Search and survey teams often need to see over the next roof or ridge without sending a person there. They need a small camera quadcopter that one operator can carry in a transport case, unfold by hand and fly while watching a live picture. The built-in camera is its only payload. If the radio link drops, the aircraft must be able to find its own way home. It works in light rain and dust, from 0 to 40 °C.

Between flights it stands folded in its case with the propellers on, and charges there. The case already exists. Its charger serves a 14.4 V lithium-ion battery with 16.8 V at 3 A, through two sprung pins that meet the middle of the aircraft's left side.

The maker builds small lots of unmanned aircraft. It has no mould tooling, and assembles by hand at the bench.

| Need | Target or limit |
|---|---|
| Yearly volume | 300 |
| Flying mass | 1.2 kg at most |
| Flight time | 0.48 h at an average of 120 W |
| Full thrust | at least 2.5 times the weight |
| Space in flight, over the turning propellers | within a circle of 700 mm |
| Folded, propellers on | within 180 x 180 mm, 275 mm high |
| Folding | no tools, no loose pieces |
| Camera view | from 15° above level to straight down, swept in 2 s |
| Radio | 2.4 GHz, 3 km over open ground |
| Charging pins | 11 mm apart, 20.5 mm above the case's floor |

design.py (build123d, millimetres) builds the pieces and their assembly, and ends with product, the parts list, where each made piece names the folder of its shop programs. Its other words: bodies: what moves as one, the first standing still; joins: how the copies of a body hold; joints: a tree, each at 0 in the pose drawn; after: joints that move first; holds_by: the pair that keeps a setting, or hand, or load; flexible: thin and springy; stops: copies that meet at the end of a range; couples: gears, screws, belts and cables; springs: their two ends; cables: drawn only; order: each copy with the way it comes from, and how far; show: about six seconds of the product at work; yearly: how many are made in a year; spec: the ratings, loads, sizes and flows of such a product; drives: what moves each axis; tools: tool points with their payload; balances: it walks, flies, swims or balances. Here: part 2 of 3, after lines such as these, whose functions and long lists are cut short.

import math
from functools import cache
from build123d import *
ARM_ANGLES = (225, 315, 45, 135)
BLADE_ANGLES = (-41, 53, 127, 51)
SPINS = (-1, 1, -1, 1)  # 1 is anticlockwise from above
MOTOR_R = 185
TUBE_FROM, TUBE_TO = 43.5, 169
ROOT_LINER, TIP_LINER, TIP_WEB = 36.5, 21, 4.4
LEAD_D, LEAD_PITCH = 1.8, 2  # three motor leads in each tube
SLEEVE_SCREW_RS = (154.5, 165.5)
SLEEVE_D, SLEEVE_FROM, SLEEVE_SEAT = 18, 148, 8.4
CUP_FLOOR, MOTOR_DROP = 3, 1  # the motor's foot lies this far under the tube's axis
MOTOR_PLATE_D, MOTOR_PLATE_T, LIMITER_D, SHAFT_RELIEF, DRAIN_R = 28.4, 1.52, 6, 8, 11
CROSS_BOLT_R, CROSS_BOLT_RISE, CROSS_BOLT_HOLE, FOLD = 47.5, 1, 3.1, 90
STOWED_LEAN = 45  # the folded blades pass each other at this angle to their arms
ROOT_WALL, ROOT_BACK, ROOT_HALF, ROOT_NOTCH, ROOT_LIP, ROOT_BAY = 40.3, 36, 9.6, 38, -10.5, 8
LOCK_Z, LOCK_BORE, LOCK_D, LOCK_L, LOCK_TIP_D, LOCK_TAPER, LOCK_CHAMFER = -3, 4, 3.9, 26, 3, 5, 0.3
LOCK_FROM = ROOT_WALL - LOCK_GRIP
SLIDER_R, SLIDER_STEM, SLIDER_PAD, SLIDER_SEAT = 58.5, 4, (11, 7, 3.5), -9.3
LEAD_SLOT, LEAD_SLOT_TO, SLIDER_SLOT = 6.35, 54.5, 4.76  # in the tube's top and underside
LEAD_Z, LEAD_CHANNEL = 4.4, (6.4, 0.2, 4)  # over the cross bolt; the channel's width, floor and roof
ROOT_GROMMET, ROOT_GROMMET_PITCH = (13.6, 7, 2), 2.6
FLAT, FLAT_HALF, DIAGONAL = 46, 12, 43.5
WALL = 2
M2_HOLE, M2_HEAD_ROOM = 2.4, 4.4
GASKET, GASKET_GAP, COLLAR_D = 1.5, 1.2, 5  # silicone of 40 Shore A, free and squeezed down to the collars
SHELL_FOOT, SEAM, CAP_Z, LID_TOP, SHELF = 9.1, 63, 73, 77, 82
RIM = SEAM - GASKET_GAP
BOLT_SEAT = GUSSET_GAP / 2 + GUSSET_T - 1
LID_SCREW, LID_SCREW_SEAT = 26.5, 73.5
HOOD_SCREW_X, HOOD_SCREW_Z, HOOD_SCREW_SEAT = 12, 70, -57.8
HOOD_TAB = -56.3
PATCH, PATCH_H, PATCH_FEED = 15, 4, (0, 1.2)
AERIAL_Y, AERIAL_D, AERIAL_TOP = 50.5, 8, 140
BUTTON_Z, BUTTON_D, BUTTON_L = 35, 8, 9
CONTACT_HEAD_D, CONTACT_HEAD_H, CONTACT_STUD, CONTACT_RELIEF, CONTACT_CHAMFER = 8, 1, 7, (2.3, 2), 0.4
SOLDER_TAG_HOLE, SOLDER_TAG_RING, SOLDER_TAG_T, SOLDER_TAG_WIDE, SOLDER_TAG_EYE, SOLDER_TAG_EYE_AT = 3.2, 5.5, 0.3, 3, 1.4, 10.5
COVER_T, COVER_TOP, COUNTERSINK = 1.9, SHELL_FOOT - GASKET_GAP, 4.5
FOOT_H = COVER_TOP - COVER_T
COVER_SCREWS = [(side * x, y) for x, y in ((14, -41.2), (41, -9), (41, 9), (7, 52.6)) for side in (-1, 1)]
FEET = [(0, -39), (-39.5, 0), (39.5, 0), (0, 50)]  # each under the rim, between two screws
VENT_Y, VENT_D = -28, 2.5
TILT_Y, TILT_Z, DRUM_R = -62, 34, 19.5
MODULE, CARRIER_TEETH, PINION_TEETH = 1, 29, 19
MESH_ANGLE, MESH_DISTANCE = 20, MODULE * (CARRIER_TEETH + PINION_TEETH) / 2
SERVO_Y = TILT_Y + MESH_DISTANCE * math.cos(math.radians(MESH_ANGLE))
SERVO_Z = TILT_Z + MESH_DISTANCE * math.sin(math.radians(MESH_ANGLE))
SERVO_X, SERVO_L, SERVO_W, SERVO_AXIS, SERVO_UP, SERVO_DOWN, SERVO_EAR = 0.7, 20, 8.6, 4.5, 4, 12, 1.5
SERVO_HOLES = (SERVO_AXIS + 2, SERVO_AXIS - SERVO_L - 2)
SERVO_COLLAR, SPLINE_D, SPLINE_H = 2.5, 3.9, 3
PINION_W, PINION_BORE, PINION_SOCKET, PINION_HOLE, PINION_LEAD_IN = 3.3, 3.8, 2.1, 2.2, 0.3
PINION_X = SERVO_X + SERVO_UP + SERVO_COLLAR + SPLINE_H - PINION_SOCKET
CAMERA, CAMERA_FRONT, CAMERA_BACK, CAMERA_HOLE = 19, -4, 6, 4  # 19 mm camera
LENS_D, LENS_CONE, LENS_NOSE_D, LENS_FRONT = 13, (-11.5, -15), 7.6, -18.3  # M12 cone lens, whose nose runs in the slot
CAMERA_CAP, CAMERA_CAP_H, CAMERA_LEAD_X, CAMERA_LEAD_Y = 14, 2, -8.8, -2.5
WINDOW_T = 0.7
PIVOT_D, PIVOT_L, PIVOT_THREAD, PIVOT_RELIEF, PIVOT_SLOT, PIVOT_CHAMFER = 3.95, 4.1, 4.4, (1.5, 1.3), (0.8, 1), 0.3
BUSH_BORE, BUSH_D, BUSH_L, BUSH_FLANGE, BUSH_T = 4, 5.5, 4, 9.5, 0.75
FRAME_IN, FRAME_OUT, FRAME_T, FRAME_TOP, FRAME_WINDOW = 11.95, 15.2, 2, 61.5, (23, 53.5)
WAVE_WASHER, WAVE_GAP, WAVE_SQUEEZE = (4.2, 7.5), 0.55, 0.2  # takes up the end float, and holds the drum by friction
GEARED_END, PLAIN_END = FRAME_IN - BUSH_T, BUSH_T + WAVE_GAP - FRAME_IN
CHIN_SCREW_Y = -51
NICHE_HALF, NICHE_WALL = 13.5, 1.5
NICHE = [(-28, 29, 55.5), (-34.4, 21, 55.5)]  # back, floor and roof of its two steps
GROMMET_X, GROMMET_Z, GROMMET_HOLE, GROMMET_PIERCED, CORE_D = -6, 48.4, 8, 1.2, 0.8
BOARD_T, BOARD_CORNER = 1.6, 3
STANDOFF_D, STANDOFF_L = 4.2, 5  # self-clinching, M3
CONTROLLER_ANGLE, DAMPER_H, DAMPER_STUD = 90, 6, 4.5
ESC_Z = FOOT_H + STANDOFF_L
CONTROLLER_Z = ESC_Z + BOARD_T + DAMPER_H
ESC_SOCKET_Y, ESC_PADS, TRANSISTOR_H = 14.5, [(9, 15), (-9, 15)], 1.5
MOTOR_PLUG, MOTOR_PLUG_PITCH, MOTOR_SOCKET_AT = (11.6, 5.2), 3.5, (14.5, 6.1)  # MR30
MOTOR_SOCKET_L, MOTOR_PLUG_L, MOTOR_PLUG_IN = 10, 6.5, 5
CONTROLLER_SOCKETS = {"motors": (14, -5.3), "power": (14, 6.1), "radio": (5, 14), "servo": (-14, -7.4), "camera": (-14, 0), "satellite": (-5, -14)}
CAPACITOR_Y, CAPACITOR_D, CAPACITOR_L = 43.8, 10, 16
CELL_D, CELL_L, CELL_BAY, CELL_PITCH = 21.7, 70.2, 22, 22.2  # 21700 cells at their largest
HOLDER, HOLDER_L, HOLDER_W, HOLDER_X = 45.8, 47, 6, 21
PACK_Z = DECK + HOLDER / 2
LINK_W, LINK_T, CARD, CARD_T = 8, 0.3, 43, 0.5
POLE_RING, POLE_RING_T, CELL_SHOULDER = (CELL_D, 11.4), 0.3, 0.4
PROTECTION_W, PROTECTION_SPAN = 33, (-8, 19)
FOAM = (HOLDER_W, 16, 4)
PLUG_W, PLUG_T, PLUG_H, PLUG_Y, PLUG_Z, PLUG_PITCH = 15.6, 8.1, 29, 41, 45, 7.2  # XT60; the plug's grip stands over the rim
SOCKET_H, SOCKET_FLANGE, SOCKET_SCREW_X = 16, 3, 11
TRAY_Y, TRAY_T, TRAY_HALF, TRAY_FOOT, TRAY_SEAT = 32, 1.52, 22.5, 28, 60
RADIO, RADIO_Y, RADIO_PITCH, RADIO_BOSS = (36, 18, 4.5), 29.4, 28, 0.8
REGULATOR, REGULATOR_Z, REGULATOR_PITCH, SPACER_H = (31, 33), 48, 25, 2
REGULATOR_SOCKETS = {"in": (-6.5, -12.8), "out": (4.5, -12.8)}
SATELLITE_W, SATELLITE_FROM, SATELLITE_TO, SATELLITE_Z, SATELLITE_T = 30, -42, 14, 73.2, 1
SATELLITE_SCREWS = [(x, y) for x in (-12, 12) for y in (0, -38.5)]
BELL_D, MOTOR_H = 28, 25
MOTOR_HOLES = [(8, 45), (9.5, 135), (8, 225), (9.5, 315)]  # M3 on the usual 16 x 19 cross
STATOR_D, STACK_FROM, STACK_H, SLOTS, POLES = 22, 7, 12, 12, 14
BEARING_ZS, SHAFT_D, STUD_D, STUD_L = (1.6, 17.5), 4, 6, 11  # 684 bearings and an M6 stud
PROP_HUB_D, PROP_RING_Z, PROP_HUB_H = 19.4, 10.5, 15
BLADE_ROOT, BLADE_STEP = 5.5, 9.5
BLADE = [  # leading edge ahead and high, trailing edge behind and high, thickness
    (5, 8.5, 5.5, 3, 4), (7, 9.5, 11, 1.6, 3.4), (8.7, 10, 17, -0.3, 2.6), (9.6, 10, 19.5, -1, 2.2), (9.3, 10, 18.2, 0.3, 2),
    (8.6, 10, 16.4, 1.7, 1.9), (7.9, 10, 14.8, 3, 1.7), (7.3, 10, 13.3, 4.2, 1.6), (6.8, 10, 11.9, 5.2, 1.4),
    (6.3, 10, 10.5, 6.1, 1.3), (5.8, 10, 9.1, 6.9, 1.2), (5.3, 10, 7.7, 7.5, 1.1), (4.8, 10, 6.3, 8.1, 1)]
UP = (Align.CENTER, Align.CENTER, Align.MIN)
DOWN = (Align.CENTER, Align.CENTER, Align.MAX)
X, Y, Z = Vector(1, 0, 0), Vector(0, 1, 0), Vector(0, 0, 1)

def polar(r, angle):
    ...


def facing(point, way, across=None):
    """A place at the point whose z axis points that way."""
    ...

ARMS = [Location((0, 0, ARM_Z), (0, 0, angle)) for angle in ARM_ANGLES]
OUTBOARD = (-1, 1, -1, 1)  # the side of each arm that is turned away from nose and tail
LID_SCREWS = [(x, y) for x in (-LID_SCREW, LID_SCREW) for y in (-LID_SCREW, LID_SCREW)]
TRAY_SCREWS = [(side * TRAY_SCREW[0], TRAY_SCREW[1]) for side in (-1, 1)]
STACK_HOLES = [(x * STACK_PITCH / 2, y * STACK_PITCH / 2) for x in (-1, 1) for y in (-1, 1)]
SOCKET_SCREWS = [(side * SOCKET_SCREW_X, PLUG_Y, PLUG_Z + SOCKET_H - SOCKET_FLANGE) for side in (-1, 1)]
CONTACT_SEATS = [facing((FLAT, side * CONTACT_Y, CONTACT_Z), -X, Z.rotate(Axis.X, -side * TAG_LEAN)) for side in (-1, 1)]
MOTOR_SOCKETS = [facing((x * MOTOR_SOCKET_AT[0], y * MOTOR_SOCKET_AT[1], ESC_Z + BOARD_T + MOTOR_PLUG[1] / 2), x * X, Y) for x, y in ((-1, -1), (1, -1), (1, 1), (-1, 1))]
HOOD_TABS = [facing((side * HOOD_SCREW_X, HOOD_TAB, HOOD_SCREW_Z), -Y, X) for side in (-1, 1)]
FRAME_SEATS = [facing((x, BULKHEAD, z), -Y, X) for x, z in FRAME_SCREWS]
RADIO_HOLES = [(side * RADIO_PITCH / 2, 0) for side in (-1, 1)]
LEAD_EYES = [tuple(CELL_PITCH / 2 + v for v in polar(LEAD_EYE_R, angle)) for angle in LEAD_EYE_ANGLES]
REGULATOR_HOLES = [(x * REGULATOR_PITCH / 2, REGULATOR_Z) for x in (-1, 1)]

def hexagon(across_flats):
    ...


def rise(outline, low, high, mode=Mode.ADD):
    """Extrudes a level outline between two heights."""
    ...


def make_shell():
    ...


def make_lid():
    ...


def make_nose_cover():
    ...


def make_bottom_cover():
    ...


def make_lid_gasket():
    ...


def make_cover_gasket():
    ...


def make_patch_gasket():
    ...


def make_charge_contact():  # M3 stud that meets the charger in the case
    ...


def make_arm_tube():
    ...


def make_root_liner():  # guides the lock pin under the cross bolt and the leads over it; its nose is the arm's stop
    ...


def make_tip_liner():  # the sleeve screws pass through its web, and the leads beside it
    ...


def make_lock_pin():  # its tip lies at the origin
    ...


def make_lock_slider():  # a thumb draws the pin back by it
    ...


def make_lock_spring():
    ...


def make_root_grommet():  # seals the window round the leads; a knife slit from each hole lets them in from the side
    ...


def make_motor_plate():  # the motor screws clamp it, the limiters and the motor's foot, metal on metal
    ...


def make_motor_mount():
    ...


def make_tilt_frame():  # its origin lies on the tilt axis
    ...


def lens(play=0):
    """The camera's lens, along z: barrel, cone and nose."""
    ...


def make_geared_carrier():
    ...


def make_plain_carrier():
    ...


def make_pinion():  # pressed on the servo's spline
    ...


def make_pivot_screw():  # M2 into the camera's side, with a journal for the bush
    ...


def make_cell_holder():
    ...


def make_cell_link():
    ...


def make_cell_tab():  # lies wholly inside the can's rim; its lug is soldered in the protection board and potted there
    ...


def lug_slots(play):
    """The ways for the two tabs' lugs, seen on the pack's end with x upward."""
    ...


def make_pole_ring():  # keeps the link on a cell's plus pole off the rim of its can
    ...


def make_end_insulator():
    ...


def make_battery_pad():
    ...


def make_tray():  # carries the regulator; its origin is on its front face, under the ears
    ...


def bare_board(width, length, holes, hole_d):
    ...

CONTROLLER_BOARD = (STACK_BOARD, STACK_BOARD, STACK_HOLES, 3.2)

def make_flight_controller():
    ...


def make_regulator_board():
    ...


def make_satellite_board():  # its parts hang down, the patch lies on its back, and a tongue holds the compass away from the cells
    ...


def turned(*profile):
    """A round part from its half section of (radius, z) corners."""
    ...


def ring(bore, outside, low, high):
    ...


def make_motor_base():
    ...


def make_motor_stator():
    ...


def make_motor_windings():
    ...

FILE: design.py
def make_motor_magnets():
    with BuildPart() as magnets:
        add(ring(STATOR_D + 0.6, BELL_D - 2.2, STACK_FROM - 0.8, STACK_FROM + STACK_H))
        with Locations((0, 0, STACK_FROM)), PolarLocations(STATOR_D / 2 + 1, POLES):
            Box(4, 1, STACK_H, align=UP, mode=Mode.SUBTRACT)
    return magnets.part


def make_motor_bell():
    r, shaft, clip, bearing = BELL_D / 2, SHAFT_D / 2, BEARING_ZS[0], BEARING_ZS[1] + 4
    with BuildPart() as bell:
        add(turned((0, 0.2), (shaft, 0.2), (shaft, clip - 0.6), (1.6, clip - 0.6), (1.6, clip), (shaft, clip), (shaft, bearing), (2.8, bearing),
                   (2.8, 22.6), (r - 2.2, 22.6), (r - 1.1, 21.5), (r - 1.1, 4.2), (r, 4.2), (r, 22.5), (r - 1.8, 24.3), (6, 24.3), (6, MOTOR_H),
                   (STUD_D / 2, MOTOR_H), (STUD_D / 2, MOTOR_H + STUD_L - 0.6), (STUD_D / 2 - 0.6, MOTOR_H + STUD_L), (0, MOTOR_H + STUD_L)))
        with BuildSketch(Plane.XY.offset(22)):  # three air windows
            with PolarLocations(0, 3):
                SlotArc(CenterArc((0, 0), 9.6, -27, 54, mode=Mode.PRIVATE), 3.2)
        extrude(amount=3, mode=Mode.SUBTRACT)
    return bell.part


def make_motor_clip():
    with BuildPart() as clip:
        add(ring(3.2, 7, -0.6, 0))
        Box(4, 2.7, 2, align=(Align.MIN, Align.CENTER, Align.CENTER), mode=Mode.SUBTRACT)
    return clip.part


def make_propeller(spin):
    r = PROP_HUB_D / 2
    sections = []
    for k, (ahead, nose_z, behind, tail_z, thick) in enumerate(BLADE):
        x = BLADE_ROOT + k * BLADE_STEP
        nose, tail = Vector(x, spin * ahead, nose_z), Vector(x, -spin * behind, tail_z)
        at = lambda chord, lift: tail + (nose - tail) * chord + Z * (lift * thick)
        sections.append(Face(Wire([Edge.make_spline([tail, at(0.35, 0.6), at(0.7, 0.8), nose]), Edge.make_spline([nose, at(0.7, -0.2), at(0.35, -0.1), tail])])))
    with BuildPart() as blade:
        loft(sections)
        with BuildSketch() as tip:  # rounds the tip's corners
            Polygon((0, spin * 30), (0, -spin * 30), (x - 8, -spin * (behind + 2)), (x - 0.1, -spin * behind), (x - 0.1, spin * ahead), (x - 8, spin * (ahead + 2)), align=None)
            fillet(tip.vertices().group_by(Axis.X)[-1], 2.5)
        extrude(amount=PROP_HUB_H, both=True, mode=Mode.INTERSECT)
    with BuildPart() as propeller:
        with BuildSketch(Plane.XZ):
            with BuildLine():
                hub = Polyline((0, PROP_HUB_H), (0, STUD_L + 1), (STUD_D / 2, STUD_L + 1), (STUD_D / 2, 0), (6, 0), (r - 0.8, 1), (r, 2.2),
                               (r, PROP_RING_Z - 1.5), (r - 0.3, PROP_RING_Z), (r - 0.7, PROP_RING_Z),
                               (r - 0.7, PROP_RING_Z - 2), (r - 1.5, PROP_RING_Z - 2), (r - 1.5, PROP_RING_Z + 0.6))  # a gap runs round the cap
                TangentArc((0, PROP_HUB_H), hub @ 1, tangent=(1, 0))
            make_face()
        revolve(axis=Axis.Z)
        with PolarLocations(0, 2):
            add(blade.part)
    return propeller.part


def make_servo_case():
    with BuildPart() as case:
        with BuildSketch(Plane.XY.offset(-SERVO_DOWN)):
            with Locations((SERVO_AXIS - SERVO_L / 2, 0)):
                RectangleRounded(SERVO_L, SERVO_W, 0.6)
        extrude(amount=SERVO_DOWN + SERVO_UP)
        with BuildSketch():
            with Locations((SERVO_AXIS - SERVO_L / 2, 0)):
                RectangleRounded(SERVO_L + 8, SERVO_W, 1)
            with Locations(*[(x, 0) for x in SERVO_HOLES]):
                Circle(0.95, mode=Mode.SUBTRACT)
        extrude(amount=SERVO_EAR)
        with Locations((0, 0, SERVO_UP)):
            Cylinder(SERVO_W / 2 - 0.1, SERVO_COLLAR, align=UP)
            Cylinder(SPLINE_D / 2 + 0.05, SERVO_COLLAR, align=UP, mode=Mode.SUBTRACT)
        with Locations((-5, 0, SERVO_UP)):
            Cylinder(2.2, SERVO_COLLAR, align=UP)
    return case.part


def make_servo_output():
    with BuildPart() as output:
        with Locations((0, 0, SERVO_UP + SERVO_COLLAR + SPLINE_H)):
            Cylinder(SPLINE_D / 2, SERVO_COLLAR + SPLINE_H - 0.1, align=DOWN)
            Hole(1, 4)
            with PolarLocations(SPLINE_D / 2, 20):
                Box(0.3, 0.2, SPLINE_H - 0.3, align=DOWN, mode=Mode.SUBTRACT)
    return output.part


def make_camera():  # it looks along z
    barrel = lens()
    with BuildPart() as camera:
        with BuildSketch(Plane.XY.offset(-CAMERA_BACK)):
            RectangleRounded(CAMERA, CAMERA, 1.5)
        extrude(amount=CAMERA_BACK - CAMERA_FRONT)
        with Locations((0, 0, -CAMERA_BACK)):
            Cylinder(CAMERA_CAP / 2, CAMERA_CAP_H, align=DOWN)
        add(barrel)
        with Locations((0, 0, -LENS_FRONT)):
            Cone(0.8, 1.8, 1, align=DOWN, mode=Mode.SUBTRACT)
        with Locations(*[facing((side * CAMERA / 2, 0, 0), side * X) for side in (-1, 1)]):
            Hole(1, CAMERA_HOLE)
    return camera.part


def make_speed_controller():
    with BuildPart() as controller:
        add(bare_board(*CONTROLLER_BOARD))
        with GridLocations(6, 6.6, 4, 3):  # twelve dual transistors underneath
            Box(5, 6, TRANSISTOR_H, align=DOWN)
        with Locations((0, 0, BOARD_T)):
            with PolarLocations(8, 4):  # a controller and gate driver for each motor
                Box(5, 5, 1, align=UP)
            Box(3.2, 6.4, 0.8, align=UP)  # current shunt
            with Locations((0, ESC_SOCKET_Y)):  # socket for the flight controller's lead
                Box(10, 4.2, 2.9, align=UP)
            with Locations(*ESC_PADS):  # pads for the battery
                Box(4, 5, 0.8, align=UP)
    return controller.part


def make_protection_board():  # x points upward
    low, high = PROTECTION_SPAN
    with BuildPart() as board:
        with BuildSketch():
            with Locations(((low + high) / 2, 0)):
                RectangleRounded(high - low, PROTECTION_W, 2)
            add(lug_slots(0.1), mode=Mode.SUBTRACT)
        extrude(amount=BOARD_T)
        with Locations((low + 6.5, 2.5, BOARD_T)), GridLocations(6.5, 5.5, 2, 4):  # switching transistors
            Box(6, 5, 1, align=UP)
        with Locations((low + 7, -11.5, BOARD_T)):  # fuse
            Box(10, 3.2, 3, align=UP)
        with Locations((high - 2.5, 8, BOARD_T)):  # socket for the button and the charge contacts, which opens upward over the rim
            Box(4.5, 9, 3.4, align=UP)
    return board.part


def make_radio():
    width, height, depth = RADIO
    with BuildPart() as radio:
        with Locations((0, 0, RADIO_BOSS)):
            Box(width, height, depth, align=UP)
        fillet(radio.edges().filter_by(Axis.Z), 1.5)
        with Locations(*RADIO_HOLES):
            Cylinder(2.5, RADIO_BOSS, align=UP)
            Cylinder(1, depth, align=UP, mode=Mode.SUBTRACT)
    return radio.part


def make_cell():
    r, end = CELL_D / 2, CELL_L / 2
    return turned((0, -end), (r - 0.6, -end), (r, 0.6 - end), (r, end - 4.5), (r - 0.5, end - 3.8), (r, end - 3.1), (r, end - 1), (r - 0.6, end - CELL_SHOULDER),
                  (7, end - CELL_SHOULDER), (7, end - 1.2), (5.5, end - 1.2), (5, end), (0, end))


def plug_outline(wide, thick, inset):
    with BuildSketch() as outline:
        Rectangle(wide - 2 * inset, thick - 2 * inset)
        chamfer(outline.vertices().group_by(Axis.X)[-1], 0.3 * thick - inset / 2)  # keys the plug
    return outline.sketch


def make_battery_socket():
    with BuildPart() as socket:
        rise(plug_outline(PLUG_W, PLUG_T, 0), 0, SOCKET_H)
        with BuildSketch(Plane.XY.offset(SOCKET_H)):
            SlotCenterToCenter(2 * SOCKET_SCREW_X, 5)
            with GridLocations(2 * SOCKET_SCREW_X, 0, 2, 1):
                Circle(M2_HOLE / 2, mode=Mode.SUBTRACT)
        extrude(amount=-SOCKET_FLANGE)
        rise(plug_outline(PLUG_W, PLUG_T, 1), SOCKET_H / 2, SOCKET_H, Mode.SUBTRACT)
    return socket.part


def make_battery_plug():  # its leads leave sideways
    with BuildPart() as plug:
        rise(plug_outline(PLUG_W, PLUG_T, 1), SOCKET_H / 2 + 0.5, SOCKET_H)
        rise(plug_outline(PLUG_W, PLUG_T, 0), SOCKET_H, PLUG_H)
        with Locations(*[(0, 0, PLUG_H - 2 * k) for k in (1, 2, 3, 4)]), GridLocations(PLUG_W, 0, 2, 1):  # grooves for the fingers
            Box(1.2, PLUG_T, 1, mode=Mode.SUBTRACT)
    return plug.part


def make_motor_socket():
    with BuildPart() as socket:
        rise(plug_outline(*MOTOR_PLUG, 0), 0, MOTOR_SOCKET_L)
        rise(plug_outline(*MOTOR_PLUG, 0.7), MOTOR_SOCKET_L - MOTOR_PLUG_IN - 0.5, MOTOR_SOCKET_L, Mode.SUBTRACT)
    return socket.part


def make_motor_plug():
    with BuildPart() as plug:
        rise(plug_outline(*MOTOR_PLUG, 0.7), MOTOR_SOCKET_L - MOTOR_PLUG_IN, MOTOR_SOCKET_L)
        rise(plug_outline(*MOTOR_PLUG, 0), MOTOR_SOCKET_L, MOTOR_SOCKET_L + MOTOR_PLUG_L)
    return plug.part


def make_patch_aerial():
    with BuildPart() as patch:
        with BuildSketch():
            RectangleRounded(PATCH, PATCH, 0.8)
        extrude(amount=PATCH_H)
        with Locations((0, 0, PATCH_H)):
            Box(10.4, 10.4, 0.15, align=UP)  # silver electrode
            with Locations(PATCH_FEED):
                Cylinder(0.9, 0.5, align=UP)  # feed pin, off the middle for 50 ohm
    return patch.part


def hex_nut(thread, across_flats, height, collar=0):
    with BuildPart() as nut:
        rise(hexagon(across_flats), 0, height)
        if collar:
            Cylinder(across_flats / 2 - 0.2, collar, align=UP)
        Hole(thread / 2)
    return nut.part


def make_aerial_socket():
    with BuildPart() as socket:
        rise(hexagon(8), -2, 0)
        add(turned((0, -8), (1.6, -8), (1.6, -2), (3.175, -2), (3.175, 10), (0, 10)))
    return socket.part


def make_aerial_plug():
    with BuildPart() as plug:
        add(turned((3.175, 0), (3.9, 0), (3.9, 8), (4.3, 8), (4.3, 10), (0, 10), (0, 3.5), (3.175, 3.5)))
        extrude(Pos(0, 0, 0.6) * hexagon(8), amount=4, dir=Z)
        Cylinder(3.175, 3.5, align=UP, mode=Mode.SUBTRACT)
    return plug.part


def make_aerial_whip():
    length = AERIAL_TOP - SHELF - 14.5
    with BuildPart() as whip:
        add(turned((0, 0), (AERIAL_D / 2, 0), (AERIAL_D / 2 - 0.2, length - 5), (AERIAL_D / 2, length - 5), (AERIAL_D / 2, length), (0, length)))
        fillet(whip.edges().group_by(Axis.Z)[-1], 2.2)
    return whip.part


def make_grommet():  # pierced for two leads, and slit so that their plugs needn't pass
    low = -NICHE_WALL - 1.8
    with BuildPart() as grommet:
        add(turned((0, 1.8), (0, 1), (2.5, 1), (2.5, low), (5.3, low), (6, low + 0.7), (6, -NICHE_WALL), (GROMMET_HOLE / 2, -NICHE_WALL), (GROMMET_HOLE / 2, 0), (6, 0), (6, 1.1), (5.3, 1.8)))
        with GridLocations(2 * GROMMET_PIERCED, 0, 2, 1):
            Hole(CORE_D)
    return grommet.part


def make_solder_tag():
    with BuildPart() as tag:
        Cylinder(SOLDER_TAG_RING / 2, SOLDER_TAG_T, align=UP)
        with BuildSketch():
            with Locations((SOLDER_TAG_EYE_AT / 2, 0)):
                SlotCenterToCenter(SOLDER_TAG_EYE_AT, SOLDER_TAG_WIDE)
        extrude(amount=SOLDER_TAG_T)
        Hole(SOLDER_TAG_HOLE / 2)
        with Locations((SOLDER_TAG_EYE_AT, 0)):
            Hole(SOLDER_TAG_EYE / 2)
    return tag.part


def make_pad(width, length, thickness):
    with BuildPart() as pad:
        Box(width, length, thickness, align=UP)
    return pad.part


def screw(thread, length, head_d, head_h, dome=0, key=0):
    """A screw with a hexagon socket of that key, or else a cross recess."""
    tip = 0.12 * thread
    with BuildPart() as part:
        add(turned((0, -length), (thread / 2 - tip, -length), (thread / 2, tip - length), (thread / 2, 0), (head_d / 2, 0), (head_d / 2, head_h), (0, head_h)))
        fillet(part.edges().group_by(Axis.Z)[-1], dome or 0.08 * thread)
        if key:
            rise(hexagon(key), 0.45 * head_h, head_h, Mode.SUBTRACT)
        else:
            with Locations((0, 0, head_h)), PolarLocations(0, 2, 0, 180):
                Box(thread, 0.25 * thread, 0.55 * head_h, align=DOWN, mode=Mode.SUBTRACT)
    return part.part


def cap_screw(thread, length):  # ISO 4762
    return screw(thread, length, {2: 3.8, 3: 5.5}[thread], thread, key={2: 1.5, 3: 2.5}[thread])


def pan_screw(thread, length):  # ISO 7045
    height = {1.6: 1.3, 2: 1.6, 2.5: 2.1}[thread]
    return screw(thread, length, 2 * thread, height, dome=0.55 * height)


def button_screw(length):  # ISO 7380, M3
    return screw(3, length, 5.7, 1.65, dome=1.4, key=2)


def countersunk_screw(length):  # ISO 10642, M2
    with BuildPart() as part:
        add(turned((0, -length), (0.8, -length), (1, 0.2 - length), (1, 1 - COUNTERSINK / 2), (COUNTERSINK / 2, 0), (0, 0)))
        rise(hexagon(1.3), -0.9, 0, Mode.SUBTRACT)
    return part.part


def insert(thread, length):
    return ring(thread, thread + 1, -length, 0)


if __name__ == "__main__":
    motors = [arm * Pos(MOTOR_R, 0, -MOTOR_DROP) for arm in ARMS]
    rotors = [Location(motor.position, (0, 0, angle)) for motor, angle in zip(motors, BLADE_ANGLES)]
    tilt = Pos(0, TILT_Y, TILT_Z)
    servo = facing((SERVO_X, SERVO_Y, SERVO_Z), X, Z)
    pinion = facing((PINION_X, SERVO_Y, SERVO_Z), X, Y) * Rot(0, 0, MESH_ANGLE + 180 + 180 / PINION_TEETH)
    half, cell_end = CELL_PITCH / 2, CELL_L / 2
    card_face = cell_end + LINK_T + CARD_T
    cells = [facing((0, y * half, PACK_Z + z * half), y * z * X) for y in (-1, 1) for z in (-1, 1)]
    tags = [seat * Pos(0, 0, WALL) for seat in CONTACT_SEATS]

    base, stator, windings, magnets, bell, clip = (make() for make in (make_motor_base, make_motor_stator, make_motor_windings, make_motor_magnets, make_motor_bell, make_motor_clip))
    outer_ring, inner_ring = ring(5.8, 9, 0, 4), ring(SHAFT_D, 5.6, 0, 4)
    clockwise, anticlockwise = make_propeller(-1), make_propeller(1)
    tube, root_liner, tip_liner, root_grommet, mount = make_arm_tube(), make_root_liner(), make_tip_liner(), make_root_grommet(), make_motor_mount()
    lock_pin, slider, spring, motor_plate, limiter = make_lock_pin(), make_lock_slider(), make_lock_spring(), make_motor_plate(), ring(3.2, LIMITER_D, 0, CUP_FLOOR)
    motor_socket, motor_plug = make_motor_socket(), make_motor_plug()
    standoff = ring(3, STANDOFF_D, 0, STANDOFF_L)
    holder, cell, link, tab, card, foam = make_cell_holder(), make_cell(), make_cell_link(), make_cell_tab(), make_end_insulator(), make_battery_pad()
    pivot, contact, tag, pole_ring = make_pivot_screw(), make_charge_contact(), make_solder_tag(), make_pole_ring()
    bush = turned((BUSH_BORE / 2, BUSH_T), (BUSH_BORE / 2, BUSH_T - BUSH_L), (BUSH_D / 2 - 0.3, BUSH_T - BUSH_L), (BUSH_D / 2, BUSH_T - BUSH_L + 0.5), (BUSH_D / 2, 0), (BUSH_FLANGE / 2, 0), (BUSH_FLANGE / 2, BUSH_T))
    damper = turned((0, -DAMPER_STUD), (1.5, -DAMPER_STUD), (1.5, 0), (3.2, 0), (3.2, 1.5), (2.8, 3), (3.2, 4.5), (3.2, DAMPER_H), (1.5, DAMPER_H), (1.5, 2), (0, 2))
    button = turned((0, -BUTTON_L), (3, -BUTTON_L), (3, -7), (BUTTON_D / 2, -7), (BUTTON_D / 2, 0), (5, 0), (4.5, 1.2), (2.6, 1.2), (2.6, 1.8), (0, 1.8))
    foot, spacer = turned((0, -FOOT_H), (4.2, -FOOT_H), (5, 0), (0, 0)), ring(2.2, 4, 0, SPACER_H)
    disc = lambda d, low, high: turned((0, low), (d / 2, low), (d / 2, high), (0, high))
    m2_insert, small_insert = insert(2, 4), insert(1.6, 2.5)
    m3_lock_nut, small_lock_nut, m2_lock_nut = hex_nut(3, 5.5, 2.4, 4), hex_nut(2.5, 5, 2.2, 3.5), hex_nut(2, 4, 1.6, 2.2)
    m2x6, m2x16, m3x25, cover_screw, radio_screw = cap_screw(2, 6), cap_screw(2, 16), cap_screw(3, 25), countersunk_screw(6), countersunk_screw(5)
    motor_screw, stack_screw, sleeve_screw = button_screw(8), button_screw(5), pan_screw(2.5, 22)
    patch_screw, pan_m2x8, servo_screw = pan_screw(1.6, 3), pan_screw(2, 8), screw(1.7, 6, 3.2, 1.4, dome=0.6)

    assembly = Compound(children=[
        Location() * make_shell(),  # Shell-1
        Location() * make_lid(),  # Lid-1
        Location() * make_nose_cover(),  # Nose cover-1
        Pos(0, 0, FOOT_H) * make_bottom_cover(),  # Bottom cover-1
        Pos(0, 0, RIM) * make_lid_gasket(),  # Lid gasket-1
        Pos(0, 0, SHELL_FOOT - GASKET) * make_cover_gasket(),  # Cover gasket-1
        *[Pos(x, y, SEAM) * m2_insert for x, y in LID_SCREWS],  # Lid insert
        *[Pos(x, y, LID_SCREW_SEAT) * m2x16 for x, y in LID_SCREWS],  # Lid screw
        *[place * m2_insert for place in HOOD_TABS],  # Hood insert
        *[place * Pos(0, 0, HOOD_TAB - HOOD_SCREW_SEAT) * m2x6 for place in HOOD_TABS],  # Hood screw
        facing((0, CHIN_SCREW_Y, SHELL_FOOT + WALL), -Z) * m2_insert,  # Chin insert-1
        facing((0, CHIN_SCREW_Y, SHELL_FOOT), -Z) * m2x6,  # Chin screw-1
        *[facing((x, y, COVER_TOP), -Z) * m2_insert for x, y in COVER_SCREWS],  # Cover insert
        *[facing((x, y, FOOT_H), -Z) * cover_screw for x, y in COVER_SCREWS],  # Cover screw
        *[Pos(x, y, FOOT_H) * foot for x, y in FEET],  # Landing pad
        Pos(0, 0, COVER_TOP) * make_pad(22, 19, 2),  # Sink pad-1
        Pos(0, VENT_Y, COVER_TOP) * disc(8, 0, 0.3),  # Vent membrane-1
        *[seat * contact for seat in CONTACT_SEATS],  # Charge contact
        *[place * tag for place in tags],  # Solder tag
        *[place * Pos(0, 0, SOLDER_TAG_T) * m3_lock_nut for place in tags],  # Contact nut
        facing((FLAT, 0, BUTTON_Z), X) * button,  # Power button-1
        facing((FLAT - WALL, 0, BUTTON_Z), -X, Y) * hex_nut(BUTTON_D, 10, 2),  # Button nut-1
        facing((GROMMET_X, NICHE[0][0], GROMMET_Z), -Y, X) * make_grommet(),  # Grommet-1

        *[arm * tube for arm in ARMS],  # Arm tube
        *[arm * root_liner for arm in ARMS],  # Root liner
        *[arm * tip_liner for arm in ARMS],  # Tip liner

        *[arm * facing((LOCK_FROM, 0, LOCK_Z), X, -Z) * lock_pin for arm in ARMS],  # Lock pin
        *[arm * facing((LOCK_FROM + LOCK_L, 0, LOCK_Z), X) * spring for arm in ARMS],  # Lock spring
        *[arm * Pos(SLIDER_R, 0) * slider for arm in ARMS],  # Lock slider
        *[arm * facing((SLIDER_R, 0, SLIDER_SEAT), -Z) * pan_m2x8 for arm in ARMS],  # Slider screw
        *[arm * facing((ROOT_BACK, 0, LEAD_Z), X, Y) * root_grommet for arm in ARMS],  # Root grommet
        *[arm * facing((CROSS_BOLT_R, side * BOLT_SEAT, CROSS_BOLT_RISE), side * Y) * m3x25 for arm, side in zip(ARMS, OUTBOARD)],  # Cross bolt
        *[arm * facing((CROSS_BOLT_R, -side * BOLT_SEAT, CROSS_BOLT_RISE), -side * Y, Z) * m3_lock_nut for arm, side in zip(ARMS, OUTBOARD)],  # Cross nut
        *[arm * Pos(MOTOR_R, 0) * mount for arm in ARMS],  # Motor mount
        *[arm * Pos(r, 0, SLEEVE_SEAT) * sleeve_screw for arm in ARMS for r in SLEEVE_SCREW_RS],  # Sleeve screw
        *[arm * facing((r, 0, -SLEEVE_SEAT), -Z, X) * small_lock_nut for arm in ARMS for r in SLEEVE_SCREW_RS],  # Sleeve nut

        *[motor * base for motor in motors],  # Motor base
        *[motor * stator for motor in motors],  # Motor stator
        *[motor * windings for motor in motors],  # Motor windings
        *[motor * Pos(0, 0, z) * outer_ring for motor in motors for z in BEARING_ZS],  # Bearing outer ring
        *[rotor * Pos(0, 0, z) * inner_ring for rotor in rotors for z in BEARING_ZS],  # Bearing inner ring
        *[rotor * bell for rotor in rotors],  # Motor bell
        *[rotor * magnets for rotor in rotors],  # Motor magnets
        *[rotor * Pos(0, 0, BEARING_ZS[0]) * clip for rotor in rotors],  # Motor clip
        *[motor * Pos(*polar(*hole), -CUP_FLOOR) * limiter for motor in motors for hole in MOTOR_HOLES],  # Limiter
        *[motor * Pos(0, 0, -CUP_FLOOR - MOTOR_PLATE_T) * motor_plate for motor in motors],  # Motor plate
        *[motor * facing((*polar(*hole), -CUP_FLOOR - MOTOR_PLATE_T), -Z) * motor_screw for motor in motors for hole in MOTOR_HOLES],  # Motor screw
        *[rotor * Pos(0, 0, MOTOR_H) * clockwise for rotor in rotors[0::2]],  # Clockwise propeller
        *[rotor * Pos(0, 0, MOTOR_H) * anticlockwise for rotor in rotors[1::2]],  # Anticlockwise propeller

        tilt * make_tilt_frame(),  # Tilt frame-1
        *[place * m2_insert for place in FRAME_SEATS],  # Frame insert
        *[place * Pos(0, 0, FRAME_T) * m2x6 for place in FRAME_SEATS],  # Frame screw
        *[tilt * facing((side * FRAME_IN, 0, 0), -side * X) * bush for side in (-1, 1)],  # Tilt bush
        tilt * make_geared_carrier(),  # Geared carrier-1
        tilt * make_plain_carrier(),  # Plain carrier-1
        tilt * facing((0, 0, 0), -Y, X) * make_camera(),  # Camera-1
        tilt * facing((0, LENS_FRONT, 0), -Y) * disc(LENS_NOSE_D, 0, WINDOW_T),  # Camera window-1
        tilt * facing((PLAIN_END, 0, 0), -X) * ring(*WAVE_WASHER, 0, WAVE_GAP + WAVE_SQUEEZE),  # Wave washer-1
        *[tilt * facing((end, 0, 0), end * X) * pivot for end in (PLAIN_END, GEARED_END)],  # Pivot screw
        servo * make_servo_case(),  # Servo case-1
        servo * make_servo_output(),  # Servo output-1
        *[servo * facing((x, 0, 0), -Z) * servo_screw for x in SERVO_HOLES],  # Servo screw
        pinion * make_pinion(),  # Pinion-1
        pinion * Pos(0, 0, PINION_W) * pan_screw(2, 4),  # Pinion screw-1

        *[Pos(x, y, FOOT_H) * standoff for x, y in STACK_HOLES],  # Standoff
        Pos(0, 0, ESC_Z) * make_speed_controller(),  # Speed controller-1
        *[place * motor_socket for place in MOTOR_SOCKETS],  # Motor socket
        *[place * motor_plug for place in MOTOR_SOCKETS],  # Motor plug
        facing((0, CAPACITOR_Y, COVER_TOP + CAPACITOR_D / 2), X) * disc(CAPACITOR_D, -CAPACITOR_L / 2, CAPACITOR_L / 2),  # Capacitor-1
        *[Pos(x, y, ESC_Z + BOARD_T) * damper for x, y in STACK_HOLES],  # Damper
        Location((0, 0, CONTROLLER_Z), (0, 0, CONTROLLER_ANGLE)) * make_flight_controller(),  # Flight controller-1
        *[Pos(x, y, CONTROLLER_Z + BOARD_T) * stack_screw for x, y in STACK_HOLES],  # Stack screw

        Pos(0, TRAY_Y, TRAY_SEAT) * make_tray(),  # Tray-1
        *[Pos(x, y, TRAY_SEAT) * m2_insert for x, y in TRAY_SCREWS],  # Tray insert
        *[Pos(x, y, TRAY_SEAT + TRAY_T) * m2x6 for x, y in TRAY_SCREWS],  # Tray screw
        facing((0, TRAY_Y - SPACER_H, REGULATOR_Z), -Y, X) * make_regulator_board(),  # Regulator board-1
        *[facing((x, TRAY_Y, z), -Y) * spacer for x, z in REGULATOR_HOLES],  # Spacer
        *[facing((x, TRAY_Y - SPACER_H - BOARD_T, z), -Y) * pan_m2x8 for x, z in REGULATOR_HOLES],  # Regulator screw
        *[facing((x, TRAY_Y + TRAY_T, z), Y) * m2_lock_nut for x, z in REGULATOR_HOLES],  # Regulator nut

        Pos(0, RADIO_Y, COVER_TOP) * make_radio(),  # Radio-1
        Pos(0, RADIO_Y, COVER_TOP + RADIO_BOSS - 1) * make_pad(22, 16, 1),  # Radio pad-1
        *[facing((x, RADIO_Y + y, FOOT_H), -Z) * radio_screw for x, y in RADIO_HOLES],  # Radio screw

        *[Pos(side * HOLDER_X, 0, PACK_Z) * holder for side in (-1, 1)],  # Cell holder
        *[place * cell for place in cells],  # Cell
        *[place * Pos(0, 0, cell_end - CELL_SHOULDER) * pole_ring for place in cells],  # Pole ring
        *[facing((-cell_end, y * half, PACK_Z), -X, Z) * link for y in (-1, 1)],  # Cell link
        facing((cell_end, 0, PACK_Z - half), X, Y) * link,  # Cell link-3
        *[facing((cell_end, y * half, PACK_Z + half), X, Z) * tab for y in (-1, 1)],  # Cell tab
        *[facing((side * (cell_end + LINK_T), 0, PACK_Z), side * X, Z) * card for side in (-1, 1)],  # End insulator
        facing((card_face, 0, PACK_Z), X, Z) * make_protection_board(),  # Protection board-1
        facing((0, 0, PACK_Z), (0, 1, 1), X) * Pos(0, 0, half * math.sqrt(2) - CELL_D / 2 - 1) * make_pad(8, 2, 1),  # Thermistor-1
        *[Pos(side * HOLDER_X, 0, LID_TOP - WALL - FOAM[2]) * foam for side in (-1, 1)],  # Battery pad
        Pos(0, PLUG_Y, PLUG_Z) * make_battery_socket(),  # Battery socket-1
        *[Pos(at) * m2_insert for at in SOCKET_SCREWS],  # Socket insert
        *[Pos(at) * Pos(0, 0, SOCKET_FLANGE) * m2x6 for at in SOCKET_SCREWS],  # Socket screw
        Pos(0, PLUG_Y, PLUG_Z) * make_battery_plug(),  # Battery plug-1

        facing((0, 0, SATELLITE_Z), -Z, -X) * make_satellite_board(),  # Satellite board-1
        Pos(0, 0, SATELLITE_Z) * make_patch_aerial(),  # Patch aerial-1
        Pos(0, 0, SATELLITE_Z) * make_patch_gasket(),  # Patch gasket-1
        *[facing((x, y, SATELLITE_Z), -Z) * small_insert for x, y in SATELLITE_SCREWS],  # Satellite insert
        *[facing((x, y, SATELLITE_Z - SATELLITE_T), -Z) * patch_screw for x, y in SATELLITE_SCREWS],  # Satellite screw
        Pos(0, AERIAL_Y, SHELF - WALL) * make_aerial_socket(),  # Aerial socket-1
        Pos(0, AERIAL_Y, SHELF) * ring(6.5, 9, 0, 0.5),  # Aerial washer-1
        Pos(0, AERIAL_Y, SHELF + 0.5) * hex_nut(6.35, 8, 2),  # Aerial nut-1
        Pos(0, AERIAL_Y, SHELF + 4.5) * make_aerial_plug(),  # Aerial plug-1
        Pos(0, AERIAL_Y, SHELF + 14.5) * make_aerial_whip(),  # Aerial whip-1
    ])


def copies(name, *numbers):
    return [f"{name}-{n}" for n in numbers]


def every(name, count):
    return copies(name, *range(1, count + 1))


def put(names, way=None, travel=0):
    return {"put": [names] if isinstance(names, str) else names, **({"from": list(way), "travel": travel} if way else {})}


def made(folder, material, finish):
    return {"folder": folder, "material": material, "finish": finish}


def bought(name, material, finish, grams, *threads):
    return {"bought": name, "material": material, "finish": finish, "grams": grams, **({"threads": list(threads)} if threads else {})}


def thread(male, d, pitch, start, end):
    return {"male": male, "d": d, "pitch": pitch, "from": list(start), "to": list(end)}


def lead(d, finish, *points, on="frame", count=0):
    """A cable through these points, smooth at each; so many of the first ones move with that body."""
    points = [Vector(p) for p in points]
    ways = [(b - a).normalized() for a, b in zip(points, points[1:])]
    ways = [ways[0], *((a + b).normalized() for a, b in zip(ways, ways[1:])), ways[-1]]
    return {"d": d, "finish": finish, "through": [[on if k < count else "frame", [round(v, 2) for v in p], [round(v, 3) for v in w]] for k, (p, w) in enumerate(zip(points, ways))]}


def bundle(colours, *points, **moving):
    """Cores of 28 AWG in these colours, side by side round one path."""
    points, radius = [Vector(p) for p in points], CORE_D / 2 / math.sin(math.pi / len(colours))
    across, rings = X + Y / 3, []
    for before, point, after in zip([points[0], *points], points, [*points[1:], points[-1]]):
        way = (after - before).normalized()
        across = (across - way * across.dot(way)).normalized()
        rings.append([point + across.rotate(Axis((0, 0, 0), way), 360 * k / len(colours)) * radius for k in range(len(colours))])
    return [lead(CORE_D, f"{colour} rubber", *path, **moving) for colour, path in zip(colours, zip(*rings))]


def on_arm(k, r, y=0, z=0):
    """A point of that arm, in the product."""
    return [round(v, 3) for v in (ARMS[k - 1] * Pos(r, y, z)).position]


def motor_lead(k, phase):
    """Phase -1, 0 or 1: from the motor's foot, beside the tip liner's web, over the cross bolt and through the grommet, then in a loop to its plug."""
    across = OUTBOARD[k - 1] * phase
    y, z = ((3.3, -1.1), (3.3, 1.1), (-3.3, 0))[across]
    in_arm = [(MOTOR_R - 8, across * 2.2, 3.6), (MOTOR_R - 12.5, (y + across * 2.2) / 2, 0.4 + z), (TUBE_TO - 0.5, y, z), (SLEEVE_FROM, y, z),
              (SLEEVE_FROM - 30, across * 3, z), (TUBE_FROM + ROOT_LINER + 4, across * LEAD_PITCH, 2), (LEAD_SLOT_TO + 6, across * LEAD_PITCH, 2), (LEAD_SLOT_TO - 2, across * LEAD_PITCH, 4)]
    in_wall = [(TUBE_FROM, across * LEAD_PITCH, LEAD_Z + 0.2), *[(r, across * ROOT_GROMMET_PITCH, LEAD_Z) for r in (ROOT_BACK + ROOT_GROMMET[2], ROOT_BACK - 1)]]
    end, pin, level = MOTOR_SOCKET_AT[0] + MOTOR_SOCKET_L + MOTOR_PLUG_L, MOTOR_SOCKET_AT[1] + phase * MOTOR_PLUG_PITCH, MOTOR_SOCKETS[0].position.Z
    loop = [(21.4 + 2 * phase, 17.6 - phase, 21.6), (24.4 + 1.4 * phase, 9.4 + 2.6 * phase, 23.2),
            *[(end + 1 + dx, pin, level + 5.4 + dz) for dx, dz in (polar(5.4, angle) for angle in (90, 45, 0, -45, -90))], (end, pin, level)]
    x_side, y_side = (math.copysign(1, v) for v in polar(1, ARM_ANGLES[k - 1]))
    return lead(LEAD_D, "black rubber", *[on_arm(k, *p) for p in in_arm + in_wall], *[(x_side * x, y_side * y, z) for x, y, z in loop], on=f"{ROTORS[k - 1]} arm", count=len(in_arm))


def from_controller(socket):
    """The first two points of a lead that rises from a socket of the flight controller."""
    x, y, _ = Vector(CONTROLLER_SOCKETS[socket]).rotate(Axis.Z, CONTROLLER_ANGLE)
    return (x, y, CONTROLLER_Z + BOARD_T + 3.3), (x, y, CONTROLLER_Z + BOARD_T + 4.3)


def at_regulator(socket):
    """The last two points of a lead that rises into a socket of the regulator board."""
    x, z = REGULATOR_SOCKETS[socket]
    y = TRAY_Y - SPACER_H - BOARD_T - 1.5
    return (x, y, REGULATOR_Z + z - 5), (x, y, REGULATOR_Z + z - 3)


def to_protection(x, y, pin_x, pin_y):
    """The last points of a lead that climbs beside the protection board at x and y, and turns down to that pin of its socket."""
    top, r = PACK_Z + PROTECTION_SPAN[1], math.dist((x, y), (pin_x, pin_y)) / 2
    return (x, y, top - 12), (x, y, top - 1), *[(x + (pin_x - x) * k, y + (pin_y - y) * k, top + 0.87 * r) for k in (0.25, 0.75)], (pin_x, pin_y, top + 0.5), (pin_x, pin_y, top - 0.3)


def outward(k):
    return Vector(polar(1, ARM_ANGLES[k - 1]))


def rotor_parts(k):
    return [f"Motor bell-{k}", f"Motor magnets-{k}", f"Motor clip-{k}", *copies("Bearing inner ring", 2 * k - 1, 2 * k)]


def stator_parts(k):
    return [f"Motor base-{k}", f"Motor stator-{k}", f"Motor windings-{k}", *copies("Bearing outer ring", 2 * k - 1, 2 * k)]


def of_arm(name, k, count):
    return copies(name, *range(count * (k - 1) + 1, count * k + 1))


def arm_steps(k):
    """A draw wire pulls the motor's leads through the liners; their plug is soldered on afterwards, and passes the shell's window."""
    out = outward(k)
    return [{"group": f"arm {k}", "steps": [
        put(f"Arm tube-{k}"), put(f"Root liner-{k}", -out, 40), put(f"Tip liner-{k}", out, 25),
        put(f"Lock spring-{k}", -out, 42), put(f"Lock pin-{k}", -out, 25), put(f"Lock slider-{k}", -Z, 6), put(f"Slider screw-{k}", -Z, 12),
        put(f"Motor mount-{k}", out, 25), put(of_arm("Sleeve nut", k, 2), -Z, 8), put(of_arm("Sleeve screw", k, 2), Z, 25),
        put(of_arm("Limiter", k, 4), Z, 15), put(stator_parts(k) + rotor_parts(k), Z, 15), put(f"Motor plate-{k}", -Z, 8), put(of_arm("Motor screw", k, 4), -Z, 15)]},
        put(f"@arm {k}", out, 25),
        put(f"Cross nut-{k}", -OUTBOARD[k - 1] * Z.cross(out), 4),
        put(f"Cross bolt-{k}", OUTBOARD[k - 1] * Z.cross(out), 30),
        put(f"Root grommet-{k}", -out, 5)]


def stowed(k, lean=STOWED_LEAN):
    """The rotor's angle at which its blades lean so far from its arm."""
    return (ARM_ANGLES[k - 1] + lean - BLADE_ANGLES[k - 1]) % 180


def spun(turns):
    return {name: spin * 360 * turns for name, spin in zip(ROTORS, SPINS)}


GREY = "#c4c5bf paint"
MOTOR = "brushless outrunner motor 2212, 920 KV, 15 A, M6 shaft (two left-hand, two right-hand)"
SERVO = "hobby servo sub-micro 7 g, metal gears, 180 deg, 0.11 N m, 5 V 0.6 A"
AERIAL = "stub antenna 2.4 GHz, 54 mm, SMA plug"
PROP_THREAD = thread(False, STUD_D, 1, (0, 0, 0), (0, 0, STUD_L + 1))
ROTORS = ("front right", "front left", "rear left", "rear right")
PACK_END, BOARD_FACE = CELL_L / 2 + LINK_T, CELL_L / 2 + LINK_T + CARD_T + BOARD_T
PIN_X, PAD_Z, PLUG_FRONT, PLUG_LEAD_Z = PLUG_PITCH / 2, ESC_Z + BOARD_T + 2.5, PLUG_Y - PLUG_T / 2, PLUG_Z + PLUG_H - 3.5
GROMMET_Y, RADIO_TOP = NICHE[0][0], COVER_TOP + RADIO_BOSS + RADIO[2]
EYES = [(y, PACK_Z + z) for y, z in LEAD_EYES]
TAG_EYES = [tuple((seat * Pos(SOLDER_TAG_EYE_AT, 0, WALL + 0.8)).position) for seat in CONTACT_SEATS]
NUMBERED = list(enumerate(ROTORS, 1))
LEANS = (STOWED_LEAN, STOWED_LEAN, STOWED_LEAN, -STOWED_LEAN)  # the rear right blade passes the aerial leaning the other way

product = {
    "name": "Small camera quadcopter",
    "yearly": 300,
    "pieces": {
        "Shell": made("shell", "PA12", GREY),
        "Lid": made("lid", "PA12", GREY),
        "Nose cover": made("nose_cover", "PA12", GREY),
        "Motor mount": made("motor_mount", "PA12", GREY),
        "Cell holder": made("cell_holder", "PA12", "grey plastic"),
        "Tilt frame": made("tilt_frame", "PA12", "black plastic"),
        "Geared carrier": made("geared_carrier", "PA12", "black plastic"),
        "Plain carrier": made("plain_carrier", "PA12", "black plastic"),
        "Root liner": made("root_liner", "PA12", "black plastic"),
        "Tip liner": made("tip_liner", "PA12", "black plastic"),
        "Lock slider": made("lock_slider", "PA12", "black plastic"),
        "Arm tube": made("arm_tube", "phenolic laminate", "#1c1c1e plastic"),
        "Lock pin": {**made("lock_pin", "stainless steel 303", "stainless steel"),
                     "threads": [thread(False, 2, 0.4, (LOCK_D / 2, 0, SLIDER_R - LOCK_FROM), (-LOCK_D / 2, 0, SLIDER_R - LOCK_FROM))]},
        "Lock spring": made("lock_spring", "stainless steel 304", "stainless steel"),
        "Pinion": made("pinion", "acetal (POM)", "white plastic"),
        "Pivot screw": {**made("pivot_screw", "stainless steel 303", "stainless steel"), "threads": [thread(True, 2, 0.4, (0, 0, -PIVOT_RELIEF[1]), (0, 0, -PIVOT_THREAD))]},
        "Charge contact": {**made("charge_contact", "brass C360", "gold"), "threads": [thread(True, 3, 0.5, (0, 0, CONTACT_RELIEF[1]), (0, 0, CONTACT_STUD))]},
        "Bottom cover": made("bottom_cover", "aluminium 5052-H32", "black anodised"),
        "Motor plate": made("motor_plate", "aluminium 5052-H32", "aluminium"),
        "Tray": made("tray", "aluminium 5052-H32", "aluminium"),
        "Cell link": made("cell_link", "copper", "copper"),
        "Cell tab": made("cell_tab", "copper", "copper"),
        "Pole ring": made("pole_ring", "card", "dark green paper"),
        "End insulator": made("end_insulator", "card", "dark green paper"),
        "Battery pad": made("battery_pad", "foam", "black foam"),
        "Lid gasket": made("lid_gasket", "silicone", "#a9aaa5 rubber"),
        "Cover gasket": made("cover_gasket", "silicone", "#a9aaa5 rubber"),
        "Patch gasket": made("patch_gasket", "silicone", "#a9aaa5 rubber"),
        "Root grommet": made("root_grommet", "silicone", "#a9aaa5 rubber"),
        "Flight controller": made("flight_controller", "FR4", "green"),
        "Regulator board": made("regulator_board", "FR4", "green"),
        "Satellite board": made("satellite_board", "FR4", "green"),

        "Motor base": bought(MOTOR, "aluminium", "aluminium", 5.5, *[thread(False, 3, 0.5, (*polar(*hole), 0), (*polar(*hole), 3.5)) for hole in MOTOR_HOLES]),
        "Motor stator": bought(MOTOR, "silicon steel", "dark grey steel", 15),
        "Motor windings": bought(MOTOR, "copper", "copper", 10),
        "Motor bell": bought(MOTOR, "aluminium and steel", "#9b9895 anodised aluminium", 15.5, thread(True, STUD_D, 1, (0, 0, MOTOR_H), (0, 0, MOTOR_H + STUD_L))),
        "Motor magnets": bought(MOTOR, "neodymium", "nickel", 8),
        "Motor clip": bought(MOTOR, "spring steel", "blackened steel", 0.1),
        "Bearing outer ring": bought(MOTOR, "bearing steel", "steel", 0.7),
        "Bearing inner ring": bought(MOTOR, "bearing steel", "steel", 0.3),
        "Clockwise propeller": bought("propeller 9450, clockwise, self-tightening M6 left-hand", "PA6-GF30", "white plastic", 12, PROP_THREAD),
        "Anticlockwise propeller": bought("propeller 9450, anticlockwise, self-tightening M6 right-hand", "PA6-GF30", "white plastic", 12, PROP_THREAD),
        "Servo case": bought(SERVO, "PA6-GF30", "black plastic", 6.6),
        "Servo output": bought(SERVO, "brass", "brass", 0.4, thread(False, 2, 0.4, (0, 0, SERVO_UP + SERVO_COLLAR + SPLINE_H), (0, 0, SERVO_UP + SERVO_COLLAR + SPLINE_H - 4))),
        "Camera": bought("camera module 19 x 19, M12 cone lens of 90 deg, 5 V 0.2 A", "aluminium and glass", "black plastic", 9,
                         *[thread(False, 2, 0.4, (side * CAMERA / 2, 0, 0), (side * (CAMERA / 2 - CAMERA_HOLE), 0, 0)) for side in (-1, 1)]),
        "Camera window": bought("coated glass window 7.6 x 0.7", "glass", "clear", 0.08),
        "Wave washer": {**bought("wave washer M4, 4.2 x 7.5, strip 0.1, 4 N fitted", "stainless spring steel", "stainless steel", 0.03), "flexible": True},
        "Tilt bush": bought("flanged plain bush 4 x 5.5 x 4, flange 9.5, plastic", "filled pa6 with solid lubricant", "dark grey plastic", 0.12),
        "Speed controller": bought("four-channel brushless speed controller 4 x 30 A, 16.8 V, 30.5 mm stack, with current sensor and a current limit for each channel", "FR4 and copper", "dark blue plastic", 14),
        "Motor socket": bought("MR30 connector, male, right-angled, 15 A (30 A peak)", "PA6 and brass", "yellow plastic", 1.2),
        "Motor plug": bought("MR30 connector, female, 15 A (30 A peak)", "PA6 and brass", "yellow plastic", 1.2),
        "Capacitor": bought("electrolytic capacitor 470 uF 35 V, 10 x 16", "aluminium", "black plastic", 2),
        "Damper": bought("silicone damper mount M3, 6.4 x 6, stud and tapped hole", "brass in silicone", "black rubber", 0.7,
                         thread(True, 3, 0.5, (0, 0, 0), (0, 0, -DAMPER_STUD)), thread(False, 3, 0.5, (0, 0, DAMPER_H), (0, 0, 2))),
        "Radio": bought("control and video radio module 2.4 GHz, 12 V 0.4 A, 18 x 36", "FR4 in an aluminium can", "aluminium", 8,
                        *[thread(False, 2, 0.4, (x, y, 0), (x, y, RADIO[2])) for x, y in RADIO_HOLES]),
        "Cell": bought("tabless lithium-ion cell 21700, 3.6 V 5 Ah 70 A", "nickel-plated steel", "#5d6f8a plastic", 70),
        "Protection board": bought("4S lithium battery protection and balancing board, 80 A, with 70 A fuse, power switch input and switched charge port", "FR4 and copper", "green plastic", 7),
        "Thermistor": bought("NTC thermistor 10 k, flat", "epoxy", "black plastic", 0.1),
        "Battery socket": bought("XT60 panel connector, male, 60 A", "PA6 and brass", "yellow plastic", 4),
        "Battery plug": bought("XT60 connector, female, 60 A, with a ribbed grip and side entry", "PA6 and brass", "yellow plastic", 4.5),
        "Power button": bought("sealed push button 8 mm, momentary, 24 V 0.5 A", "stainless steel", "stainless steel", 3, thread(True, BUTTON_D, 0.75, (0, 0, 0), (0, 0, -7))),
        "Button nut": bought("panel nut M8 x 0.75", "brass", "nickel", 0.6, thread(False, BUTTON_D, 0.75, (0, 0, 0), (0, 0, 2))),
        "Patch aerial": bought("ceramic GNSS patch antenna 15 x 15 x 4", "ceramic", "#d2a070 ceramic", 4),
        "Aerial socket": bought("sealed SMA bulkhead socket 1/4-36, with its flange seal, crimped on its lead", "brass", "gold", 3, thread(True, 6.35, 0.706, (0, 0, 0), (0, 0, 10))),
        "Aerial washer": bought("SMA lock washer 6.5 x 9 x 0.5", "phosphor bronze", "gold", 0.1),
        "Aerial nut": bought("SMA panel nut 1/4-36", "brass", "gold", 0.4, thread(False, 6.35, 0.706, (0, 0, 0), (0, 0, 2))),
        "Aerial plug": bought(AERIAL, "brass", "gold", 3, thread(False, 6.35, 0.706, (0, 0, 0), (0, 0, 3.5))),
        "Aerial whip": bought(AERIAL, "TPU", "black plastic", 3),
        "Sink pad": bought("soft thermal pad 22 x 19 x 2", "filled silicone", "blue rubber", 2.4),
        "Radio pad": bought("soft thermal pad 22 x 16 x 1", "filled silicone", "blue rubber", 1),
        "Vent membrane": bought("self-adhesive pressure vent 8 mm", "acrylic membrane", "white plastic", 0.02),
        "Grommet": {**bought("membrane grommet for an 8 mm hole in a 1.5 mm panel, pierced and slit", "EPDM rubber", "black rubber", 0.52), "flexible": True},
        "Solder tag": bought("solder tag M3, straight", "brass", "tin", 0.1),
        "Spacer": bought("round spacer M2 x 2, bore 2.2, outside 4, nylon", "PA6", "white plastic", 0.02),
        "Limiter": bought("aluminium round spacer M3 x 3, plain, outside 6", "aluminium", "aluminium", 0.16),
        "Sleeve nut": bought("nylon-insert lock nut M2.5, 5 across, 3.5 high", "stainless steel", "stainless steel", 0.3, thread(False, 2.5, 0.45, (0, 0, 0), (0, 0, 3.5))),
        "Landing pad": {"bought": "FOOT 10x6"},
        "Standoff": {"bought": "STANDOFF M3x5"},
        **{f"{name} insert": {"bought": "INSERT M2x4"} for name in ("Lid", "Hood", "Chin", "Cover", "Frame", "Tray", "Socket")},
        "Satellite insert": {"bought": "INSERT M1.6x2.5"},
        **{f"{name} screw": {"bought": "ISO4762 M2x6", "finish": "blackened steel"} for name in ("Chin", "Tray", "Socket")},
        # The screws round the compass are of A2 stainless steel, which doesn't draw it
        **{f"{name} screw": {"bought": "ISO4762 M2x6", "finish": "blackened stainless steel"} for name in ("Hood", "Frame")},
        "Satellite screw": {"bought": "ISO7045 M1.6x3", "finish": "stainless steel"},
        "Lid screw": {"bought": "ISO4762 M2x16", "finish": "blackened steel"},
        "Cover screw": {"bought": "ISO10642 M2x6", "finish": "stainless steel"},
        "Radio screw": {"bought": "ISO10642 M2x5", "finish": "stainless steel"},
        "Cross bolt": {"bought": "ISO4762 M3x25", "finish": "blackened steel"},
        "Cross nut": {"bought": "ISO10511 M3"},
        "Slider screw": {"bought": "ISO7045 M2x8", "finish": "stainless steel"},
        "Sleeve screw": {"bought": "ISO7045 M2.5x22", "finish": "stainless steel"},
        "Motor screw": {"bought": "ISO7380 M3x8"},
        "Stack screw": {"bought": "ISO7380 M3x5"},
        "Servo screw": {"bought": "TAPPING 1.7x6"},
        "Pinion screw": {"bought": "ISO7045 M2x4"},
        "Regulator screw": {"bought": "ISO7045 M2x8"},
        "Regulator nut": {"bought": "ISO10511 M2"},
        "Contact nut": {"bought": "ISO10511 M3"},
    },
    "bodies": {
        "frame": ["Shell-1"],
        **{f"{name} arm": [*[f"{piece}-{k}" for piece in ("Arm tube", "Root liner", "Tip liner", "Lock spring", "Motor mount", "Motor plate")], *stator_parts(k),
                           *of_arm("Sleeve screw", k, 2), *of_arm("Sleeve nut", k, 2), *of_arm("Limiter", k, 4), *of_arm("Motor screw", k, 4)] for k, name in NUMBERED},
        **{f"{name} pin": [f"Lock pin-{k}", f"Lock slider-{k}", f"Slider screw-{k}"] for k, name in NUMBERED},
        **{f"{name} rotor": [*rotor_parts(k), f"{'Clockwise' if SPINS[k - 1] < 0 else 'Anticlockwise'} propeller-{(k + 1) // 2}"] for k, name in NUMBERED},
        "camera": ["Geared carrier-1", "Plain carrier-1", "Camera-1", "Camera window-1", "Wave washer-1", *every("Pivot screw", 2)],
        "pinion": ["Servo output-1", "Pinion-1", "Pinion screw-1"],
    },
    # The motor, slider, stack, pivot and pinion screws go in with threadlocker, and the radio screws and damper studs with sealant, which no join names
    "joins": [
        # The inserts are melted in with a hot tip, not pressed cold
        *[[name, "Shell-1", "press"] for name in every("Lid insert", 4) + every("Cover insert", 8) + every("Frame insert", 4) + every("Tray insert", 2) + every("Socket insert", 2)],
        *[[name, "Lid-1", "press"] for name in every("Hood insert", 2) + every("Satellite insert", 4)],
        ["Chin insert-1", "Tilt frame-1", "press"],
        # Pressed
        *[[name, "Tilt frame-1", "press"] for name in every("Tilt bush", 2)],
        *[[name, "Bottom cover-1", "press"] for name in every("Standoff", 4)],
        *[[name, "Shell-1", "press"] for name in ["Lid gasket-1", "Cover gasket-1", *every("Root grommet", 4)]],
        ["Pinion-1", "Servo output-1", "press"],
        # The plugs are held only by their sprung contacts, and pull out by hand
        ["Battery plug-1", "Battery socket-1", "press"], *[[f"Motor plug-{k}", f"Motor socket-{k}", "press"] for k, _ in NUMBERED],
        # The thermal pads only cling by their own tack
        ["Sink pad-1", "Bottom cover-1", "glue"], ["Radio pad-1", "Radio-1", "glue"],
        # Bonded, welded and soldered
        *[[f"{liner}-{k}", f"Arm tube-{k}", "glue"] for liner in ("Root liner", "Tip liner") for k, _ in NUMBERED],
        *[[name, "Shell-1", "glue"] for name in every("Charge contact", 2)],
        *[[name, "Bottom cover-1", "glue"] for name in ["Vent membrane-1", "Capacitor-1", *every("Landing pad", 4)]],
        *[[cell, holder, "glue"] for cell in every("Cell", 4) for holder in every("Cell holder", 2)],
        *[[f"Cell link-{link}", f"Cell-{cell}", "weld"] for link, cell in ((1, 1), (1, 2), (2, 3), (2, 4), (3, 1), (3, 3))],
        ["Cell tab-1", "Cell-2", "weld"], ["Cell tab-2", "Cell-4", "weld"], *[[name, "Protection board-1", "solder"] for name in every("Cell tab", 2)],
        *[[f"Pole ring-{k}", f"Cell-{k}", "glue"] for k in (1, 2, 3, 4)],
        *[["End insulator-1", name, "glue"] for name in every("Cell link", 2)],
        *[["End insulator-2", name, "glue"] for name in ["Cell link-3", *every("Cell tab", 2), "Protection board-1"]],
        ["Thermistor-1", "Cell-4", "glue"], *[[name, "Lid-1", "glue"] for name in every("Battery pad", 2)],
        *[[name, "Speed controller-1", "solder"] for name in every("Motor socket", 4)],
        ["Camera window-1", "Camera-1", "glue"], ["Patch aerial-1", "Satellite board-1", "solder"],
    ],
